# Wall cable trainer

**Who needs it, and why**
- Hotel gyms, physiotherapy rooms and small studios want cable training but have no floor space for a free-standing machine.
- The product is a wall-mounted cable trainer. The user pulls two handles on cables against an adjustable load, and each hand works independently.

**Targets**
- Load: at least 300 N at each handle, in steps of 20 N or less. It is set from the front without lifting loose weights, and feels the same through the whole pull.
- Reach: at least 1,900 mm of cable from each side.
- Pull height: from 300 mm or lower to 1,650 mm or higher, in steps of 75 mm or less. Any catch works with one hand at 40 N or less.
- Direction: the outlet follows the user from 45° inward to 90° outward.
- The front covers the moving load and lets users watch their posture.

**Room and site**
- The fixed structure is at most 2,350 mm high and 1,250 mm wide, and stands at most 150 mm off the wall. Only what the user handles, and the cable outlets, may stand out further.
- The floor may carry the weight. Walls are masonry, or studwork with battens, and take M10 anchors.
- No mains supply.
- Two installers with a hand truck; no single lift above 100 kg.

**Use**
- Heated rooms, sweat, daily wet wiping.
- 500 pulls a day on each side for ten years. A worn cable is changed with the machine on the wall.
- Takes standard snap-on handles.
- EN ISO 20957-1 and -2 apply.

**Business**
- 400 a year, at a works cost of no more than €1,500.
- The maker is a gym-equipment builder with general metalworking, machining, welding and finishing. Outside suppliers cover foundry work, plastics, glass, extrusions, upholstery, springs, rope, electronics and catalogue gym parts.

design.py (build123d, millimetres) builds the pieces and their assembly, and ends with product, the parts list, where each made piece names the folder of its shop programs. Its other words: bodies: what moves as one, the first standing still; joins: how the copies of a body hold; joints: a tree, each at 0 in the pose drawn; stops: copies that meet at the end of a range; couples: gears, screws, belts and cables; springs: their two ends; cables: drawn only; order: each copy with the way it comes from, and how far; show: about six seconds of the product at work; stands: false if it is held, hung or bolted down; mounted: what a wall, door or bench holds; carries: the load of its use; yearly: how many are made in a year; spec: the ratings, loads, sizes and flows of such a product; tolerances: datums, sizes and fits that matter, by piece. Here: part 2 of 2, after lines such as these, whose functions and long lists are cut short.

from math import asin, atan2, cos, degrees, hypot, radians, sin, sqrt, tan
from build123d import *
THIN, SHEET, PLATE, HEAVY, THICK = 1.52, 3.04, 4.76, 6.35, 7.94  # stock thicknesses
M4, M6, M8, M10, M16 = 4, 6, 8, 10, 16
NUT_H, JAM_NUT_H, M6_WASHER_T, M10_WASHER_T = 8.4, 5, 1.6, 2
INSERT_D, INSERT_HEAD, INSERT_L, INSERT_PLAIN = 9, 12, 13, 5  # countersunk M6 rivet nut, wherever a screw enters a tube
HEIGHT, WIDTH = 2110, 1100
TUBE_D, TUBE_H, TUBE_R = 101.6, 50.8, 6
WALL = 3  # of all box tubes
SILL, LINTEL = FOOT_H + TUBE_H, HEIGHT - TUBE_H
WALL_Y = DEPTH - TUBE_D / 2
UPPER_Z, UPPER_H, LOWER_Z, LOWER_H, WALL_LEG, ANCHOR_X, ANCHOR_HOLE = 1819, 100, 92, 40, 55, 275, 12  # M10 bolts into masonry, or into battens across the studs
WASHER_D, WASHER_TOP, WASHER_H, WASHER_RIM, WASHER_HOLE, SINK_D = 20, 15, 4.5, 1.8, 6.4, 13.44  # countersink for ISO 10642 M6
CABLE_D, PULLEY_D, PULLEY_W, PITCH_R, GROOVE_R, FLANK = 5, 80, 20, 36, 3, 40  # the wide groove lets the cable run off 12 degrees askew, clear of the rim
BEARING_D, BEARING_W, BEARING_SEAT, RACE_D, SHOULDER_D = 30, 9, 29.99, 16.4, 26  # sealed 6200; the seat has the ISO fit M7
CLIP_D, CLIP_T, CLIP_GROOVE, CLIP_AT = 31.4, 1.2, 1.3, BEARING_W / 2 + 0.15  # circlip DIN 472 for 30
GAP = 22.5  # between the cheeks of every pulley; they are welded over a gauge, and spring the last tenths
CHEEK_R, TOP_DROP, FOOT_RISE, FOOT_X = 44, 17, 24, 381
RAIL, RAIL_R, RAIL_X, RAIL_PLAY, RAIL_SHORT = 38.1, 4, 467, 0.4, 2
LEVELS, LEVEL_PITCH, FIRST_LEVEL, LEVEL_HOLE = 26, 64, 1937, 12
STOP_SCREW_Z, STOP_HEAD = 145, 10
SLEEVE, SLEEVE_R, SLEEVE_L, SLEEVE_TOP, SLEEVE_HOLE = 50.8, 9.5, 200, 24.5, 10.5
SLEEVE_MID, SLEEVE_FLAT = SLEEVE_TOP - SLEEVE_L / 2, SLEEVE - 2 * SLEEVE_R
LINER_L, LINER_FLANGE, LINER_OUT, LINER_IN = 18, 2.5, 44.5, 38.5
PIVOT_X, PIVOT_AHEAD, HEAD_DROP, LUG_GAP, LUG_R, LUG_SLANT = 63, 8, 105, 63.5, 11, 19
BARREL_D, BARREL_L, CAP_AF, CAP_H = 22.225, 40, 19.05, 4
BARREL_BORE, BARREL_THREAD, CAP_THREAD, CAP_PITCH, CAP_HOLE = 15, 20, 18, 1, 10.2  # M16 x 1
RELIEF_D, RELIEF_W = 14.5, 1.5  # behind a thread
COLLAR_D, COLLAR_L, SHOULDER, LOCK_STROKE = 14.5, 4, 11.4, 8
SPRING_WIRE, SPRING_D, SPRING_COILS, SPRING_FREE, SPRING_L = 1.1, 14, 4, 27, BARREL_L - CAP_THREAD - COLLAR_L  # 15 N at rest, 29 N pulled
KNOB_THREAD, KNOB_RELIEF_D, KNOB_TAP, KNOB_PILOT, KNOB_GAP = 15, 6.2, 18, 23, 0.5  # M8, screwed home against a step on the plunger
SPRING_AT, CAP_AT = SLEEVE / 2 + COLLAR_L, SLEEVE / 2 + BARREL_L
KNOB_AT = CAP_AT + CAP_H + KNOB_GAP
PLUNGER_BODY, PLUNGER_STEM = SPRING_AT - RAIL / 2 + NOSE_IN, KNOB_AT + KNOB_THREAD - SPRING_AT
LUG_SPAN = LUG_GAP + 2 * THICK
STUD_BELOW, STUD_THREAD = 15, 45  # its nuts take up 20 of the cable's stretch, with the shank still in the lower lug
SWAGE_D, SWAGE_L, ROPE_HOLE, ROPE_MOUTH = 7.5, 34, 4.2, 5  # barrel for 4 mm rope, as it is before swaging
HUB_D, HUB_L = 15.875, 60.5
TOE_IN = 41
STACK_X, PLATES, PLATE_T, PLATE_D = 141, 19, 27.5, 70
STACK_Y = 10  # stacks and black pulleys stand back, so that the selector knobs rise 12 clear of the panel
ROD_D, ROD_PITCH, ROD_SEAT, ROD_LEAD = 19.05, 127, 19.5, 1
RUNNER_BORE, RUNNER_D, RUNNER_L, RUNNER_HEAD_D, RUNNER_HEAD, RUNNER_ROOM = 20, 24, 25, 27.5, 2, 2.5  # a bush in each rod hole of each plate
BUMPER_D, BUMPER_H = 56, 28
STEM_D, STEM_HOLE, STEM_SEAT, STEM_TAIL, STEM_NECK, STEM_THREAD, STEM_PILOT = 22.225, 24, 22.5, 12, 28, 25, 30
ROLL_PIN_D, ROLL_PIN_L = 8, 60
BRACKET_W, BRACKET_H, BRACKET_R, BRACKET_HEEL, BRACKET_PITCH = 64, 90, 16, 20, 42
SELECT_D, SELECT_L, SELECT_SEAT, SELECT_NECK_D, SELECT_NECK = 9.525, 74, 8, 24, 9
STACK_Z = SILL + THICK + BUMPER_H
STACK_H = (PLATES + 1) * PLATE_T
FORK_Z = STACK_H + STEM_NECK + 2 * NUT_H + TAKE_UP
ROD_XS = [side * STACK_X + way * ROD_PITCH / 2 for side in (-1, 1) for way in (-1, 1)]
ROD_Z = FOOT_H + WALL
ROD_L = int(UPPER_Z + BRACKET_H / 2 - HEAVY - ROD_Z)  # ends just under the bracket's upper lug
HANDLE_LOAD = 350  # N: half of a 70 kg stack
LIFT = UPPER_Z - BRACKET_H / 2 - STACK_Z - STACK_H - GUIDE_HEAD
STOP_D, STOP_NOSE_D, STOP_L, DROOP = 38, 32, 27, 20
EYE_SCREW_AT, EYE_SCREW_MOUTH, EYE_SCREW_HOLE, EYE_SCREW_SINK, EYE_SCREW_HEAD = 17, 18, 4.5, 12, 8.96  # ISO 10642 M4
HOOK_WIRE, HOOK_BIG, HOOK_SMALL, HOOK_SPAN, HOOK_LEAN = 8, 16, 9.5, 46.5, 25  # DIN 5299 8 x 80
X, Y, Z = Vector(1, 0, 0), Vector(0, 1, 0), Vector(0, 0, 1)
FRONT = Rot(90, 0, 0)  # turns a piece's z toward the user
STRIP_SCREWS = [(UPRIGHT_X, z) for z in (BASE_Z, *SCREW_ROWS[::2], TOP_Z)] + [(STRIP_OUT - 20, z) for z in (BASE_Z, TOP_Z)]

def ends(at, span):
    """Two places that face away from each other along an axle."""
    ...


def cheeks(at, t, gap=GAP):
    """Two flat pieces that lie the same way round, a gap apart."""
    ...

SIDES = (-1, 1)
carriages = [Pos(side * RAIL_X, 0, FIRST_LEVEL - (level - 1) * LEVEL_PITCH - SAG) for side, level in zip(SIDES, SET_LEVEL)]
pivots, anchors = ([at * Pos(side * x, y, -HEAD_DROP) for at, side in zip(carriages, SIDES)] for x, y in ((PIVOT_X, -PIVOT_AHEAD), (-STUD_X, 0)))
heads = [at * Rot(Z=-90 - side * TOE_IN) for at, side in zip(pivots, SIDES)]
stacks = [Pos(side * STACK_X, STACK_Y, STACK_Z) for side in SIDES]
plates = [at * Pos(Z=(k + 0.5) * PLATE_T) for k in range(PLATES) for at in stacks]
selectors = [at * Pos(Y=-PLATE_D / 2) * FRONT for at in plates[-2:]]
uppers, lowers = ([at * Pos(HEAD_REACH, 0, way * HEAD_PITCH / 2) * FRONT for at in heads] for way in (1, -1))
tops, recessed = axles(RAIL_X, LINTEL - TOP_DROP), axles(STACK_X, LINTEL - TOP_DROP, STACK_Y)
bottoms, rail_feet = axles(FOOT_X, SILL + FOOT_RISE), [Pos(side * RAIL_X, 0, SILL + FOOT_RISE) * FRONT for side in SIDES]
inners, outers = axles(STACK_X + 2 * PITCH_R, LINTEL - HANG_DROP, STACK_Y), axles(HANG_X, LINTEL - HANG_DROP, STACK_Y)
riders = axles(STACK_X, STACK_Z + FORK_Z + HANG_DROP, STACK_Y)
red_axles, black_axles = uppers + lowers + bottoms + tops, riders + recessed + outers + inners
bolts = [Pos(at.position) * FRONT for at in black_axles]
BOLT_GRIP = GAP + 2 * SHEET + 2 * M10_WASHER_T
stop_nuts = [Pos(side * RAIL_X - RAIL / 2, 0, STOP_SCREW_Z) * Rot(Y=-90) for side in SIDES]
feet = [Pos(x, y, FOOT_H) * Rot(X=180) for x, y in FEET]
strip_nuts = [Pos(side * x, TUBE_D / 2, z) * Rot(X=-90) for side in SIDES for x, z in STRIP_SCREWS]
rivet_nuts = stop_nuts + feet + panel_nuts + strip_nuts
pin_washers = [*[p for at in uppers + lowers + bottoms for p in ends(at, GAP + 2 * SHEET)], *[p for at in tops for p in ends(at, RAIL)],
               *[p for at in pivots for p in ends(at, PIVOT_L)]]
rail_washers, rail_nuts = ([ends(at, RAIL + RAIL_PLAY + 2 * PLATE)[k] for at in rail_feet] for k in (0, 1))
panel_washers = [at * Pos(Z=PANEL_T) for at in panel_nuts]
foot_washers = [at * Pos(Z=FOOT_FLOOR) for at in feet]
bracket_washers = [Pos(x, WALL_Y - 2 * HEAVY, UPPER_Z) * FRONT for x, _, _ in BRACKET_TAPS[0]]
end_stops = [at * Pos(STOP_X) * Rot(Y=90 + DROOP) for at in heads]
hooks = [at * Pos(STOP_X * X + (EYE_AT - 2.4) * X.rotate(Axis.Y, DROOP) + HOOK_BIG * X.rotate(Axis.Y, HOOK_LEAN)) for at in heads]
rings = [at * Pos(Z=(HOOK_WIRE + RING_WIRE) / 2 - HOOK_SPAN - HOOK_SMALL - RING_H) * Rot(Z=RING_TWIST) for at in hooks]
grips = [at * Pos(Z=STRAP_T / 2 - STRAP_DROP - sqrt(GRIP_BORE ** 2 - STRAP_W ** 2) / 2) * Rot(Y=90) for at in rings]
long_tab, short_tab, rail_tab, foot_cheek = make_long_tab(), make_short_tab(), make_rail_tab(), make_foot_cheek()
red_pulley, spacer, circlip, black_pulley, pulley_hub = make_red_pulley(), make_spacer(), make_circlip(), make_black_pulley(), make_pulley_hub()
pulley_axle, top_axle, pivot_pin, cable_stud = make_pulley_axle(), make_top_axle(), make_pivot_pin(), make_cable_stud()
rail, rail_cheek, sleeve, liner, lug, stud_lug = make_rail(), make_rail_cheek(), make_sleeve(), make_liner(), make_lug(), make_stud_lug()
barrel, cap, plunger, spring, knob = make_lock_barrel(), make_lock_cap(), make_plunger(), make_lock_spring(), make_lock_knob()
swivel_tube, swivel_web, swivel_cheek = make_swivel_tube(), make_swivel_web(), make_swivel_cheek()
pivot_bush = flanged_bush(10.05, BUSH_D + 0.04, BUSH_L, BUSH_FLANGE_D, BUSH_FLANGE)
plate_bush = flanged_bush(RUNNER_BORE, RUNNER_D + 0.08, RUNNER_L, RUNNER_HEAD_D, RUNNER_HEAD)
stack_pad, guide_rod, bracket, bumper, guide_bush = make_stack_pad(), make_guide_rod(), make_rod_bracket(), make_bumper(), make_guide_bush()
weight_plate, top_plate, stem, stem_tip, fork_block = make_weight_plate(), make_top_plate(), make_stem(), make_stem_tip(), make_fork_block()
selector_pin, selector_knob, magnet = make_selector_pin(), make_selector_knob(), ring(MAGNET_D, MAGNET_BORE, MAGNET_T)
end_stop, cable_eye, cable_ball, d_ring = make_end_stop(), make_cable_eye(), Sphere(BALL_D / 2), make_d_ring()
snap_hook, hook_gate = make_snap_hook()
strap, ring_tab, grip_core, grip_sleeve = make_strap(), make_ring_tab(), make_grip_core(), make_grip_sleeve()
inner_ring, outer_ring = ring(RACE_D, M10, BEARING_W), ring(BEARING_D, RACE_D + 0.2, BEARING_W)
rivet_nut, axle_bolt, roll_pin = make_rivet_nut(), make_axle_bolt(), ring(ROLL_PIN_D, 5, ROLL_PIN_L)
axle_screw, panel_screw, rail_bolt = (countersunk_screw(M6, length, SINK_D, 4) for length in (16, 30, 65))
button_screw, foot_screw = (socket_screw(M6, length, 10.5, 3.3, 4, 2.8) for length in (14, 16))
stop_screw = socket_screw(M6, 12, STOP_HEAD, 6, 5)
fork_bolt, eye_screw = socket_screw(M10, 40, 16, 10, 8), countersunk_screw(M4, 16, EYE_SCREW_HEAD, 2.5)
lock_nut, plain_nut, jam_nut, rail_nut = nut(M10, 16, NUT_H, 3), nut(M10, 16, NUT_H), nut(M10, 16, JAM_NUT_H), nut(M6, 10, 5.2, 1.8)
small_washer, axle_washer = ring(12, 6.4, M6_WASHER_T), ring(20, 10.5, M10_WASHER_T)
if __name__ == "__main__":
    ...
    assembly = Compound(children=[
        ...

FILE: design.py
        *[at * Pos(Z=M6_WASHER_T) * foot_screw for at in foot_washers],  # Foot screw, thread lock
        *[at * Pos(Z=M6_WASHER_T) * button_screw for at in bracket_washers],  # Bracket screw, thread lock
        *[at * Pos(Z=THIN) * button_screw for at in strip_nuts],  # Strip screw, thread lock
        *[at * red_pulley for at in red_axles],  # Red pulley
        *[at * black_pulley for at in black_axles],  # Black pulley
        *[at * pulley_hub for at in black_axles],  # Pulley hub

        *[at * Pos(Z=-BEARING_W / 2) * inner_ring for at in red_axles],  # Bearing inner ring
        *[at * Pos(Z=-BEARING_W / 2) * outer_ring for at in red_axles],  # Bearing outer ring
        *[at * Pos(Z=CLIP_AT) * circlip for at in red_axles],  # Circlip
        *[p * spacer for at in red_axles for p in ends(at, BEARING_W)],  # Spacer
        *[at * pulley_axle for at in uppers + lowers + bottoms],  # Pulley axle
        *[at * top_axle for at in tops],  # Top axle
        *[at * Pos(Z=BOLT_GRIP / 2) * axle_bolt for at in bolts],  # Axle bolt
        *[p * axle_washer for at in bolts for p in ends(at, GAP + 2 * SHEET)],  # Axle washer
        *[ends(at, BOLT_GRIP)[1] * lock_nut for at in bolts],  # Lock nut
        *[Pos(side * RAIL_X, 0, SILL) * rail for side in SIDES],  # Rail
        *[p * rail_cheek for at in tops for p in cheeks(at, PLATE)],  # Rail cheek
        *[at * Pos(Z=WASHER_H) * rail_bolt for at in rail_washers],  # Rail bolt
        *[at * rail_nut for at in rail_nuts],  # Rail nut
        *[at * stop_screw for at in stop_nuts],  # Stop screw, thread lock
        *[at * sleeve for at in carriages],  # Sleeve
        *[p * liner for at in carriages for p in ends(at * Pos(Z=SLEEVE_MID), SLEEVE_L)],  # Liner
        *[p * lug for at, turn in zip(pivots, (180, 0)) for p in cheeks(at * Rot(Y=turn), THICK, LUG_GAP)],  # Lug
        *[p * stud_lug for at, side in zip(anchors, SIDES) for p in cheeks(at * Rot(Z=-90 * side), THICK, LUG_GAP)],  # Stud lug
        *[at * FRONT * Pos(Z=SLEEVE / 2) * barrel for at in carriages],  # Lock barrel
        *[at * FRONT * Pos(Z=CAP_AT) * cap for at in carriages],  # Lock cap
        *[at * FRONT * Pos(Z=SPRING_AT) * plunger for at in carriages],  # Plunger
        *[at * FRONT * Pos(Z=SPRING_AT) * spring for at in carriages],  # Lock spring
        *[at * FRONT * Pos(Z=KNOB_AT) * knob for at in carriages],  # Lock knob
        *[at * Pos(Z=-LUG_SPAN / 2 - STUD_BELOW) * cable_stud for at in anchors],  # Cable stud
        *[at * Pos(Z=LUG_SPAN / 2) * plain_nut for at in anchors],  # Stud nut
        *[at * Pos(Z=LUG_GAP / 2 - JAM_NUT_H) * jam_nut for at in anchors],  # Jam nut
        *[at * pivot_pin for at in pivots],  # Pivot pin
        *[at * Pos(Z=-HUB_L / 2) * swivel_tube for at in heads],  # Swivel tube
        *[p * pivot_bush for at in heads for p in ends(at, HUB_L)],  # Pivot bush
        *[at * Pos(HUB_D / 2) * Rot(Y=90) * swivel_web for at in heads],  # Swivel web
        *[p * swivel_cheek for at in heads for p in cheeks(at * FRONT, SHEET)],  # Swivel cheek
        *[Pos(x, STACK_Y, ROD_Z) * guide_rod for x in ROD_XS],  # Guide rod
        *[Pos(x, WALL_Y - HEAVY, UPPER_Z) * FRONT * Rot(Z=90) * bracket for x in ROD_XS],  # Rod bracket
        *[Pos(x, STACK_Y, SILL + THICK) * bumper for x in ROD_XS],  # Bumper
        *[at * weight_plate for at in plates],  # Weight plate
        *[at * Pos(way * ROD_PITCH / 2, 0, PLATE_T / 2 - RUNNER_ROOM) * plate_bush for at in plates for way in SIDES],  # Plate bush
        *[at * Pos(Z=STACK_H - PLATE_T / 2) * top_plate for at in stacks],  # Top plate
        *[Pos(x, STACK_Y, STACK_Z + STACK_H) * guide_bush for x in ROD_XS],  # Guide bush
        *[at * stem for at in stacks],  # Stem
        *[at * Pos(Z=-STEM_TAIL) * stem_tip for at in stacks],  # Stem tip
        *[at * Pos(0, ROLL_PIN_L / 2, STACK_H - PLATE_T / 2) * FRONT * roll_pin for at in stacks],  # Roll pin
        *[at * Pos(Z=FORK_Z) * fork_block for at in stacks],  # Fork block
        *[p * Rot(Z=180) * long_tab for at in riders for p in cheeks(at, SHEET)],  # Long tab
        *[at * Pos(Z=FORK_Z + HEAVY) * fork_bolt for at in stacks],  # Fork bolt
        *[at * Pos(Z=z) * plain_nut for at in stacks for z in (FORK_Z - NUT_H, STACK_H + STEM_NECK)],  # Fork nut
        *[at * selector_pin for at in selectors],  # Selector pin
        *[at * selector_knob for at in selectors],  # Selector knob
        *[at * magnet for at in selectors],  # Magnet
        *[at * end_stop for at in end_stops],  # End stop
        *[at * cable_eye for at in end_stops],  # Cable eye
        *[at * cable_ball for at in end_stops],  # Cable ball
        *[at * Pos(0, (EYE_SCREW_SINK - EYE_SCREW_HEAD) / 2 - EYE_SCREW_MOUTH, EYE_SCREW_AT) * FRONT * eye_screw for at in end_stops],  # Eye screw, thread lock
        *[at * snap_hook for at in hooks],  # Snap hook
        *[at * hook_gate for at in hooks],  # Hook gate
        *[at * Rot(Z=90) * d_ring for at in rings],  # D ring
        *[at * strap for at in rings],  # Strap
        *[at * ring_tab for at in rings],  # Ring tab
        *[at * grip_core for at in grips],  # Grip core
        *[at * grip_sleeve for at in grips],  # Grip sleeve
    ])

# How it is joined, moves and goes together

def made(material, finish, *names):
    return {name: {"folder": name.lower().replace(" ", "_"), "material": material, "finish": finish} for name in names}


def pair(name, n):
    return [f"{name}-{2 * n - 1}", f"{name}-{2 * n}"]


def run(name, first, last):
    return [f"{name}-{n}" for n in range(first, last + 1)]


def put(copies, way=None, travel=30):
    step = {"put": [copies] if isinstance(copies, str) else copies}
    return step if way is None else {**step, "from": way, "travel": travel}


def swung(copies, about, angle, way):
    return {**put(copies, way, 50), "turn": {"at": about.position, "axis": about.y_axis.direction, "angle": angle}}


def from_both(name, n, way):
    return [put(copy, sign * way) for copy, sign in zip(pair(name, n), (1, -1))]


def aside(name, steps, way, travel):
    return [{"group": name, "steps": steps}, put("@" + name, way, travel)]


def fit_pulley(n, way):
    axis = red_axles[n - 1].z_axis.direction
    return aside(f"pulley {n}", [put([f"Bearing inner ring-{n}", f"Bearing outer ring-{n}"]), put(f"Red pulley-{n}", -axis), put(f"Circlip-{n}", axis),
                                 *from_both("Spacer", n, axis)], way, 100)


def fit_pin(copy, n, at):
    axis = at.z_axis.direction
    return [put(copy, axis, 90), *from_both("Red washer", n, axis), *from_both("Axle screw, thread lock", n, axis)]


def fit_black_pulley(n, way):
    return [put([f"Black pulley-{n}", f"Pulley hub-{n}"], way, 100), *from_both("Axle washer", n, -Y), put(f"Axle bolt-{n}", -Y, 60), put(f"Lock nut-{n}", Y)]


def wrap(body, at, start, end):
    """The cable round a pulley, from one angle to another."""
    way = 1 if end > start else -1
    spokes = [at * Rot(Z=angle) for angle in range(start, end + way, 45 * way)]
    return [[body, (spoke * Pos(PITCH_R)).position, way * spoke.y_axis.direction] for spoke in spokes]


def pulled(mm):
    """Both handles drawn out, and the pulleys that the cables then turn."""
    shares = {1: 1, 7: -1, 9: -0.5, 11: -1}
    return {"left pull": mm, "right pull": mm, **{f"pulley {k + i}": share * degrees(mm / PITCH_R) for k, share in shares.items() for i in (0, 1)}}


def tube_at(x, y, z):
    return "Base beam-1" if z < SILL else "Top beam-1" if z > LINTEL else f"{'Rail' if abs(x) > FOOT_X else 'Upright'}-{1 + (x > 0)}"


def thread(d, pitch, z0, z1, male=False):
    return [{"male": male, "d": d, "pitch": pitch, "from": [0, 0, z0], "to": [0, 0, z1]}]


STEEL, STRONG = "mild steel S235", "structural steel S355"
GREY, DARK, RED = "#45484c paint", "#303235 paint", "#c4182c anodised"
pieces = {
    **made(STRONG, GREY, "Base beam", "Top beam", "Upright", "Upper wall plate", "Stack pad", "Rod bracket"),
    **made(STEEL, GREY, "End cap", "Lower wall plate", "Long tab", "Short tab", "Rail tab", "Foot cheek", "Swivel tube", "Swivel web", "Swivel cheek", "Fork block"),
    **made(STRONG, DARK, "Sleeve", "Lug", "Stud lug"),
    **made(STEEL, DARK, "Lock barrel"),
    **made("stainless steel 304", "stainless steel", "Rail", "Rail cheek", "Backing strip", "Guide rod", "Cable stud"),
    **made("stainless steel 303", "stainless steel", "Pulley axle", "Top axle", "Pivot pin", "Selector pin", "Cable eye"),
    **made("free-cutting steel 11SMnPb30", "zinc steel", "Lock cap", "Plunger", "Stem", "Stem tip", "Spacer"),
    **made("aluminium 6061-T6", RED, "Red pulley", "Red washer", "Lock knob", "Selector knob"),
    **made("cast iron", "black paint", "Weight plate", "Top plate"),
    **made("acetal (POM)", "black plastic", "Liner", "Guide bush", "End stop"),
    **made("acrylic", "#050505 plastic", "Mirror panel"),
    **made("spring steel", "blackened steel", "Lock spring"),
    **{name: {"bought": size, "finish": "zinc steel"} for name, size in {
        "Axle screw, thread lock": "ISO10642 M6x16", "Panel screw, nylon patch": "ISO10642 M6x30", "Foot screw, thread lock": "ISO7380 M6x16",
        "Bracket screw, thread lock": "ISO7380 M6x14", "Strip screw, thread lock": "ISO7380 M6x14", "Rail bolt": "ISO10642 M6x65", "Rail nut": "ISO7040 M6",
        "Stop screw, thread lock": "ISO4762 M6x12", "Fork bolt": "ISO4762 M10x40", "Axle bolt": "ISO4017 M10x45", "Lock nut": "ISO7040 M10",
        "Fork nut": "ISO4032 M10", "Stud nut": "ISO4032 M10", "Jam nut": "ISO4035 M10", "Small washer": "ISO7089 M6", "Axle washer": "ISO7089 M10"}.items()},
    **{name: {"bought": "BEARING 6200", "finish": "steel"} for name in ("Bearing inner ring", "Bearing outer ring")},  # no balls or seals drawn
    "Rivet nut": {"bought": "countersunk rivet nut M6 x 9 x 16, grip 1.5 to 4.5", "material": STEEL, "finish": "zinc steel", "set": True,
                  "threads": thread(M6, 1, -INSERT_PLAIN, -INSERT_L)},
    "Eye screw, thread lock": {"bought": "ISO10642 M4x16", "finish": "blackened steel"},
    "Circlip": {"bought": "internal circlip DIN 472 30 x 1.2", "material": "spring steel", "finish": "blackened steel", "flexible": True},
    "Roll pin": {"bought": "slotted spring pin ISO 8752 8 x 60", "material": "spring steel", "finish": "blackened steel"},
    "Pivot bush": {"bought": "flanged plain bush ISO 3547 10 x 12 x 9", "material": "phosphor bronze", "finish": "bronze"},
    "Magnet": {"bought": "ring magnet 20 x 10 x 3", "material": "neodymium", "finish": "nickel", "grams": 5},
    "Cable ball": {"bought": "plain swage ball 9.5 for 4 mm rope", "material": "stainless steel 304", "finish": "stainless steel"},
    **{name: {"bought": "snap hook with screw lock 8 x 80", "material": STEEL, "finish": "zinc steel"} for name in ("Snap hook", "Hook gate")},
    "Foot": {"bought": "screw-on rubber foot 36 x 18", "material": "rubber NR", "finish": "black rubber"},
    "Bumper": {"bought": "rubber weight stack bumper 56 x 28", "material": "rubber NR", "finish": "black rubber"},
    "Plate bush": {"bought": "flanged nylon weight plate bush 20 x 24 x 25", "material": "PA6", "finish": "black plastic"},
    **{name: {"bought": "nylon gym pulley 80 x 20 with sealed ball bearing and hub bushes", "material": material, "finish": finish}
       for name, material, finish in (("Black pulley", "PA6-GF30", "black plastic"), ("Pulley hub", STEEL, "zinc steel"))},
    **{name: {"bought": "strap handle with D ring, for cable machines", "material": material, "finish": finish} for name, material, finish in (
        ("D ring", STEEL, "zinc steel"), ("Ring tab", "fabric", "black fabric"), ("Strap", "fabric", "black fabric"),
        ("Grip core", "PP", "black plastic"), ("Grip sleeve", "TPE", "#38383a plastic"))},
}
pieces["Lock barrel"]["threads"] = thread(M16, CAP_PITCH, BARREL_L, BARREL_L - BARREL_THREAD)
pieces["Lock cap"]["threads"] = thread(M16, CAP_PITCH, -RELIEF_W, -CAP_THREAD, True)
pieces["Plunger"]["threads"] = thread(M8, 1.25, PLUNGER_STEM - KNOB_THREAD + RELIEF_W, PLUNGER_STEM, True)
pieces["Lock knob"]["threads"] = thread(M8, 1.25, 0, KNOB_TAP)

on_top = run("Upright", 1, 2) + run("End cap", 3, 4) + run("Long tab", 1, 8) + run("Short tab", 1, 4)
on_base = run("Upright", 1, 2) + run("End cap", 1, 2) + run("Rail tab", 1, 4) + run("Foot cheek", 1, 4) + run("Stack pad", 1, 2)
joins = [[copy, "Top beam-1", "weld"] for copy in on_top] + [[copy, "Base beam-1", "weld"] for copy in on_base]  # MIG; no beads drawn
joins += [[f"Rivet nut-{k}", tube_at(*at.position), "stake"] for k, at in enumerate(rivet_nuts, 1)]
joins += [[copy, f"Weight plate-{k}", "press"] for k in range(1, len(plates) + 1) for copy in pair("Plate bush", k)]
bodies, joints, stops, couples, springs, cables, rigging, loading = {"frame": []}, [], [], [], [], [], [], []
order = [put("Base beam-1"), put(run("Upright", 1, 2), Z), put(run("Rail tab", 1, 4) + run("Foot cheek", 1, 4) + run("Stack pad", 1, 2), Z),
         *aside("top beam", [put("Top beam-1"), put(run("Long tab", 1, 8) + run("Short tab", 1, 4), -Z)], Z, 100),
         put(["End cap-1", "End cap-3"], -X), put(["End cap-2", "End cap-4"], X), put(["Upper wall plate-1", "Lower wall plate-1"], Y, 60),
         *[put(f"Rivet nut-{k}", at.z_axis.direction) for k, at in enumerate(rivet_nuts, 1) if k > len(stop_nuts)],
         *[put(run(name, 1, len(feet)), -Z) for name in ("Foot", "Small washer", "Foot screw, thread lock")]]

# The head swings in until a cheek meets the sleeve's corner, and out until its axles' washers meet the backing strip's edge.
CORNER = (PIVOT_X - SLEEVE / 2 + SLEEVE_R, SLEEVE / 2 - SLEEVE_R - PIVOT_AHEAD)
SWING_IN = degrees(atan2(*CORNER) - asin((GAP / 2 + SHEET + SLEEVE_R) / hypot(*CORNER))) - TOE_IN
SWING_OUT = TOE_IN + 180 - degrees(asin((GAP / 2 + SHEET + WASHER_H) / (TUBE_D / 2 + PIVOT_AHEAD)))  # the wall ends it some 35 degrees sooner
RAIL_SWING = 3.1

for i, name in enumerate(("left", "right")):
    n, out, ahead, pin = i + 1, SIDES[i] * X, heads[i].x_axis.direction, carriages[i].position
    carriage, lock, head, end, handle, stack, selector = (f"{name} {body}" for body in ("carriage", "lock", "head", "cable end", "handle", "stack", "selector"))
    height, swivel, pull, lift = (f"{name} {joint}" for joint in ("height", "swivel", "pull", "lift"))
    pinned_plate = f"Weight plate-{2 * PLATES - 2 + n}"

    def own(*names):
        return [f"{piece}-{n}" for piece in names]

    def screws(k):
        return pair("Red washer", k) + pair("Axle screw, thread lock", k)

    def hub(k):
        return [f"Bearing inner ring-{k}", *pair("Spacer", k)]

    lugs, strap_handle = pair("Lug", n) + pair("Stud lug", n), own("D ring", "Ring tab", "Strap", "Grip core", "Grip sleeve")
    bodies |= {
        carriage: own("Sleeve", "Lock barrel", "Lock cap", "Lock spring", "Cable stud", "Stud nut", "Jam nut", "Pivot pin") + pair("Liner", n) + lugs + screws(n + 8),
        lock: own("Plunger", "Lock knob"),
        head: own("Swivel tube", "Swivel web") + pair("Swivel cheek", n) + pair("Pivot bush", n)
              + [copy for k in (n, n + 2) for copy in (f"Pulley axle-{k}", *hub(k), *screws(k))],
        end: own("End stop", "Cable eye", "Cable ball", "Eye screw, thread lock"),
        handle: own("Snap hook", "Hook gate") + strap_handle,
        stack: own("Top plate", "Stem", "Stem tip", "Roll pin", "Fork block", "Fork bolt", "Pulley hub", "Axle bolt", "Lock nut") + pair("Guide bush", n) + pair("Fork nut", n)
               + pair("Long tab", n + 4) + pair("Axle washer", n) + [pinned_plate] + pair("Plate bush", 2 * PLATES - 2 + n),
        selector: own("Selector pin", "Selector knob", "Magnet")}
    joins += [*[[copy, f"Upright-{n}", "weld"] for copy in ("Upper wall plate-1", "Lower wall plate-1", *pair("Foot cheek", n))],
              *[[copy, f"Sleeve-{n}", "weld"] for copy in lugs + own("Lock barrel")],
              *[[copy, f"Swivel web-{n}", "weld"] for copy in pair("Swivel cheek", n) + own("Swivel tube")],
              *[[copy, f"Fork block-{n}", "weld"] for copy in pair("Long tab", n + 4)],
              *[[copy, f"Rail-{n}", "weld"] for copy in pair("Rail cheek", n)],  # TIG
              *[[copy, f"Sleeve-{n}", "snap"] for copy in pair("Liner", n)],
              *[[copy, f"Top plate-{n}", "snap"] for copy in pair("Guide bush", n)],
              *[[copy, f"Swivel tube-{n}", "press"] for copy in pair("Pivot bush", n)],
              *[[copy, f"Top plate-{n}", "press"] for copy in pair("Guide bush", n) + own("Roll pin")],
              [*own("Roll pin", "Stem"), "press"], [*own("Stem tip", "Stem"), "press"], [*own("Selector pin", "Selector knob"), "press"],
              [*own("Lock knob", "Plunger"), "glue"], [*own("Lock cap", "Lock barrel"), "glue"],  # screwed, with thread lock
              [*own("Magnet", "Selector knob"), "glue"], [*own("D ring", "Snap hook"), "linked"],
              *[[f"Weight plate-{k + 2}", f"Weight plate-{k}", "rests"] for k in range(n, 2 * PLATES - 3, 2)],
              *[join for copy in pair("Bumper", n) for join in ([f"Weight plate-{n}", copy, "rests"], [copy, f"Stack pad-{n}", "rests"])]]

    lowest = STOP_SCREW_Z + STOP_HEAD / 2 + LINER_FLANGE + SLEEVE_L - SLEEVE_TOP - pin.Z
    highest = LINTEL - TOP_DROP - sqrt(CHEEK_R ** 2 - (LINER_IN / 2) ** 2) - LINER_FLANGE - SLEEVE_TOP - pin.Z
    joints += [
        {"name": height, "type": "slide", "on": "frame", "moves": carriage, "at": pin, "axis": Z, "range": [lowest, highest],
         "after": {lock: LOCK_STROKE, handle: 90}, "holds_by": own("Plunger", "Rail")},
        {"name": lock, "type": "slide", "on": carriage, "moves": lock, "at": pin - SPRING_AT * Y, "axis": -Y, "range": [0, LOCK_STROKE]},
        {"name": swivel, "type": "hinge", "on": carriage, "moves": head, "at": pivots[i].position, "axis": SIDES[i] * Z,
         "range": [-SWING_IN, SWING_OUT], "holds_by": "hand"},
        {"name": pull, "type": "slide", "on": head, "moves": end, "at": end_stops[i].position, "axis": ahead,
         "range": [0, 2 * LIFT], "slack": True},
        {"name": handle, "type": "hinge", "on": end, "moves": handle, "at": hooks[i].position, "axis": ahead.cross(Z),
         "range": [0, 90], "slack": True},  # hook, ring and strap swing every way, and the grip rolls on the strap
        {"name": lift, "type": "slide", "on": "frame", "moves": stack, "at": stacks[i].position + STACK_H * Z, "axis": Z, "range": [0, LIFT]},
        {"name": selector, "type": "slide", "on": stack, "moves": selector, "at": selectors[i].position, "axis": -Y, "range": [0, SELECT_L], "comes_out": True,
         "holds_by": [f"Magnet-{n}", pinned_plate]}]
    stops += [{"joint": joint, "at": at, "between": between} for joint, at, between in (
        (height, lowest, [f"Liner-{2 * n}", f"Stop screw, thread lock-{n}"]), (height, highest, [f"Liner-{2 * n - 1}", f"Rail cheek-{2 * n}"]),
        (lock, 0, own("Plunger", "Sleeve")), (lock, LOCK_STROKE, own("Plunger", "Lock cap")),
        (swivel, -SWING_IN, [f"Swivel cheek-{n + 1}", f"Sleeve-{n}"]), (swivel, SWING_OUT, [f"Red washer-{3 * n - 2}", f"Backing strip-{n}"]),
        (pull, 0, own("End stop", "Red pulley")), (lift, 0, [pinned_plate, f"Weight plate-{2 * PLATES - 4 + n}"]), (lift, LIFT, [f"Guide bush-{2 * n}", f"Rod bracket-{2 * n}"]))]
    couples.append({"follows": lift, "drive": pull, "ratio": 0.5, "cable": True})
    springs.append({"copy": f"Lock spring-{n}", "from": [lock, pin - SPRING_AT * Y], "to": [carriage, pin - (SPRING_AT + SPRING_L) * Y]})

    for k, on in zip(range(n, 17, 2), (head, head, "frame", "frame", stack, "frame", "frame", "frame")):
        at, pulley = (red_axles + black_axles)[k - 1], f"pulley {k}"
        if k <= len(red_axles):
            bodies[pulley] = wheel, bearing, clip = [f"{piece}-{k}" for piece in ("Red pulley", "Bearing outer ring", "Circlip")]
            joins += [[wheel, bearing, "press"], [clip, wheel, "snap"]]
        else:
            bodies[pulley] = [f"Black pulley-{k - len(red_axles)}"]
        joints.append({"name": pulley, "type": "hinge", "on": on, "moves": pulley, "at": at.position, "axis": at.z_axis.direction})

    # 4 mm 7 x 19 steel rope of 11.1 kN in a nylon jacket. Both ends ride on the carriage, so its height doesn't move the stack.
    # Stud and ball are swaged on at the bench. The ball passes every pulley and slot, so an old cable draws its spare through.
    cables.append({"d": CABLE_D, "finish": "black plastic", "through": [
        [end, end_stops[i].position, -end_stops[i].z_axis.direction], [end, (end_stops[i] * Pos(Z=-STOP_D / 2)).position, -ahead],
        *wrap(head, uppers[i], 270, 180), *wrap("frame", tops[i], 0, 90), *wrap("frame", recessed[i], 90, 180), *wrap(stack, riders[i], 180, 360),
        *wrap("frame", inners[i], 180, 90), *wrap("frame", outers[i], 90, 0), *wrap("frame", bottoms[i], 180, 360),
        [carriage, anchors[i].position - (LUG_SPAN / 2 + STUD_BELOW + SWAGE_L) * Z, Z]]})

    over_rods = ROD_Z + ROD_L + 5 - STACK_Z
    along_stop, beside_stop = end_stops[i].z_axis.direction, -end_stops[i].y_axis.direction
    # The cable is laid through the bare frame, straight from one open slot to the next, and the pulleys are pushed into its bights.
    order += [*fit_pulley(n + 4, (out + Z).normalized()), *fit_pin(f"Pulley axle-{n + 4}", n + 4, bottoms[i]),
              *fit_black_pulley(n + 2, -Z), *fit_black_pulley(n + 4, -(out + Z).normalized()), *fit_black_pulley(n + 6, -Z)]
    rigging += [
        {"group": f"{name} rail", "steps": [
            put(own("Rail")), put(pair("Rail cheek", n), Z, 110), put(own("Rivet nut"), -X), *fit_pulley(n + 6, Z), *fit_pin(f"Top axle-{n}", n + 6, tops[i]),
            *aside(carriage, [
                put(own("Sleeve")), put(lugs[:2], out), put(lugs[2:], -out), put(own("Lock barrel"), -Y), *from_both("Liner", n, Z),
                *aside(head, [
                    put(own("Swivel tube")), put(own("Swivel web"), ahead), *from_both("Swivel cheek", n, beside_stop), *from_both("Pivot bush", n, Z),
                    *[step for k in (n, n + 2) for step in fit_pulley(k, ahead) + fit_pin(f"Pulley axle-{k}", k, uppers[i])]], -Y, 60),
                *fit_pin(f"Pivot pin-{n}", n + 8, pivots[i])], -Z, pin.Z),
            *[put(own(piece), -Y, 80) for piece in ("Plunger", "Lock spring", "Lock cap", "Lock knob")], put(own("Stop screw, thread lock"), -X)]},
        # The rail rises into its slot with its foot beside the base beam's end, and then swings in between the tabs.
        # Its bolt goes in from the front and a spanner holds the nut from the side, so it also comes out with the frame on the wall.
        {"put": [f"@{name} rail"], "turn": {"at": (RAIL_X + RAIL / 2) * out + (LINTEL + WALL / 2) * Z, "axis": out.cross(Z), "angle": RAIL_SWING},
         "path": [30 * (tan(radians(RAIL_SWING)) * out - Z), 200 * out]},
        put(f"Red washer-{len(pin_washers) + n}", -Y), put(own("Rail nut"), out, 90), put(own("Rail bolt"), -Y, 70),
        put(own("Jam nut"), -Y), put(own("Cable stud"), -Z, 110), put(own("Stud nut"), Z),
        *aside(end, [
            put(own("Cable eye")), put(own("Cable ball"), beside_stop),
            swung(own("Snap hook"), hooks[i], 78, beside_stop),
            put(own("End stop"), -along_stop, 50), put(own("Eye screw, thread lock"), beside_stop),
            swung(strap_handle, hooks[i] * Pos(Z=-HOOK_SPAN), 125, -ahead),
            put(own("Hook gate"), beside_stop)], ahead, 60)]  # the gate comes hinged on its hook, and is only pressed open
    loading += [{"put": pair("Guide rod", n), "path": [60 * Z, -150 * Y]}, {"put": pair("Bumper", n), "path": [(over_rods + BUMPER_H) * Z, -150 * Y]}]
    for level, k in enumerate(range(n, len(plates) + 1, 2)):
        loading += [{"group": f"plate {k}", "steps": [put(f"Weight plate-{k}"), put(pair("Plate bush", k), Z)]},
                    {"put": [f"@plate {k}"], "path": [(over_rods - level * PLATE_T) * Z, -150 * Y]}]
    loading += [
        {"group": stack, "steps": [put(own("Top plate")), put(pair("Guide bush", n), Z), put(own("Stem"), -Z, 60), put(own("Roll pin"), -Y, 70), put(own("Stem tip"), -Z)]},
        {"put": ["@" + stack], "path": [(over_rods - PLATES * PLATE_T) * Z, -150 * Y]},
        {"put": pair("Rod bracket", n), "path": [BRACKET_H * Z, -150 * Y]},
        put(run("Small washer", 4 * n + 5, 4 * n + 8), -Y, 100), put(run("Bracket screw, thread lock", 4 * n - 3, 4 * n), -Y, 100),
        *aside(f"{name} fork", [put(own("Fork block")), put(pair("Long tab", n + 4), Z), put(own("Fork bolt"), Z, 120),
                                *[put(copy, -Z, 45) for copy in pair("Fork nut", n)]], Z, 30),
        *fit_black_pulley(n, Z),
        *aside(selector, [put(own("Selector knob")), put(own("Magnet"), Y), put(own("Selector pin"), Y)], -Y, 100)]

# The frame leaves the works with its strips, rails and cables on; it is bolted to the wall, and only then loaded.
first_washer = len(pin_washers + rail_washers) + 1
order += [put(run("Backing strip", 1, 2), Y), put(run("Strip screw, thread lock", 1, 2 * len(STRIP_SCREWS)), Y), *rigging, *loading, put("Mirror panel-1", -Y),
          put(run("Red washer", first_washer, first_washer + len(panel_washers) - 1), -Y), put(run("Panel screw, nylon patch", 1, len(panel_washers)), -Y)]

product = {
    "name": "Wall cable trainer", "yearly": 400,
    "pieces": pieces, "bodies": bodies, "joins": joins, "joints": joints, "stops": stops, "couples": couples, "springs": springs, "cables": cables, "order": order,
    "tolerances": {"Red pulley": {"features": [{"at": [0, 0, 0], "d": BEARING_SEAT, "size": "JS7"}]},
                   "Weight plate": {"datums": [[ROD_PITCH / 4, 0, PLATE_T / 2]], "features": [{"at": [ROD_PITCH / 4, 0, -PLATE_T / 2], "place": 0.05}]}},
    "stands": False, "mounted": ["Upper wall plate-1", "Lower wall plate-1"],  # the feet bear its weight, and five M10 wall anchors, not drawn, keep it from tipping
    "carries": [{"on": ["Pulley axle-1", "Pulley axle-2"], "newtons": 2 * HANDLE_LOAD, "way": -Y}, {"on": run("Top axle", 1, 2), "newtons": 2 * HANDLE_LOAD},
                {"on": run("Axle bolt", 3, 8), "newtons": 6 * HANDLE_LOAD}],
    "spec": {"size": [WIDTH, None, HEIGHT],
             "work": [{"drive": "left pull", "by": "arm", "out": "left lift", "travel": LIFT, "newtons": 2 * HANDLE_LOAD}],
             "loads": [{"on": "Pulley axle-1", "newtons": 2 * HANDLE_LOAD, "way": Z}, {"on": "Pulley axle-5", "newtons": 2 * HANDLE_LOAD, "way": Z},
                       {"on": "Pulley axle-3", "newtons": HANDLE_LOAD, "way": -Z}, {"on": "Cable stud-1", "newtons": HANDLE_LOAD, "way": -Z},
                       {"on": "Top axle-1", "newtons": round(sqrt(2) * HANDLE_LOAD), "way": X - Z}, {"on": "Axle bolt-3", "newtons": round(sqrt(2) * HANDLE_LOAD), "way": -X - Z},
                       {"on": "Axle bolt-1", "newtons": 2 * HANDLE_LOAD, "way": Z}, {"joint": "left lift", "newtons": 2 * HANDLE_LOAD}]},
    "show": [{"move": {"left lock": LOCK_STROKE}, "seconds": 0.3},
             {"move": {"left height": 6 * LEVEL_PITCH}, "seconds": 1},
             {"move": {"left lock": 0}, "seconds": 0.3},
             {"move": {"left swivel": TOE_IN, "right swivel": TOE_IN, "left handle": 90, "right handle": 90}, "seconds": 0.7},
             {"move": pulled(700), "seconds": 1.6},
             {"move": pulled(0), "seconds": 1.6},
             {"move": {"left handle": 0, "right handle": 0}, "seconds": 0.5}],
}
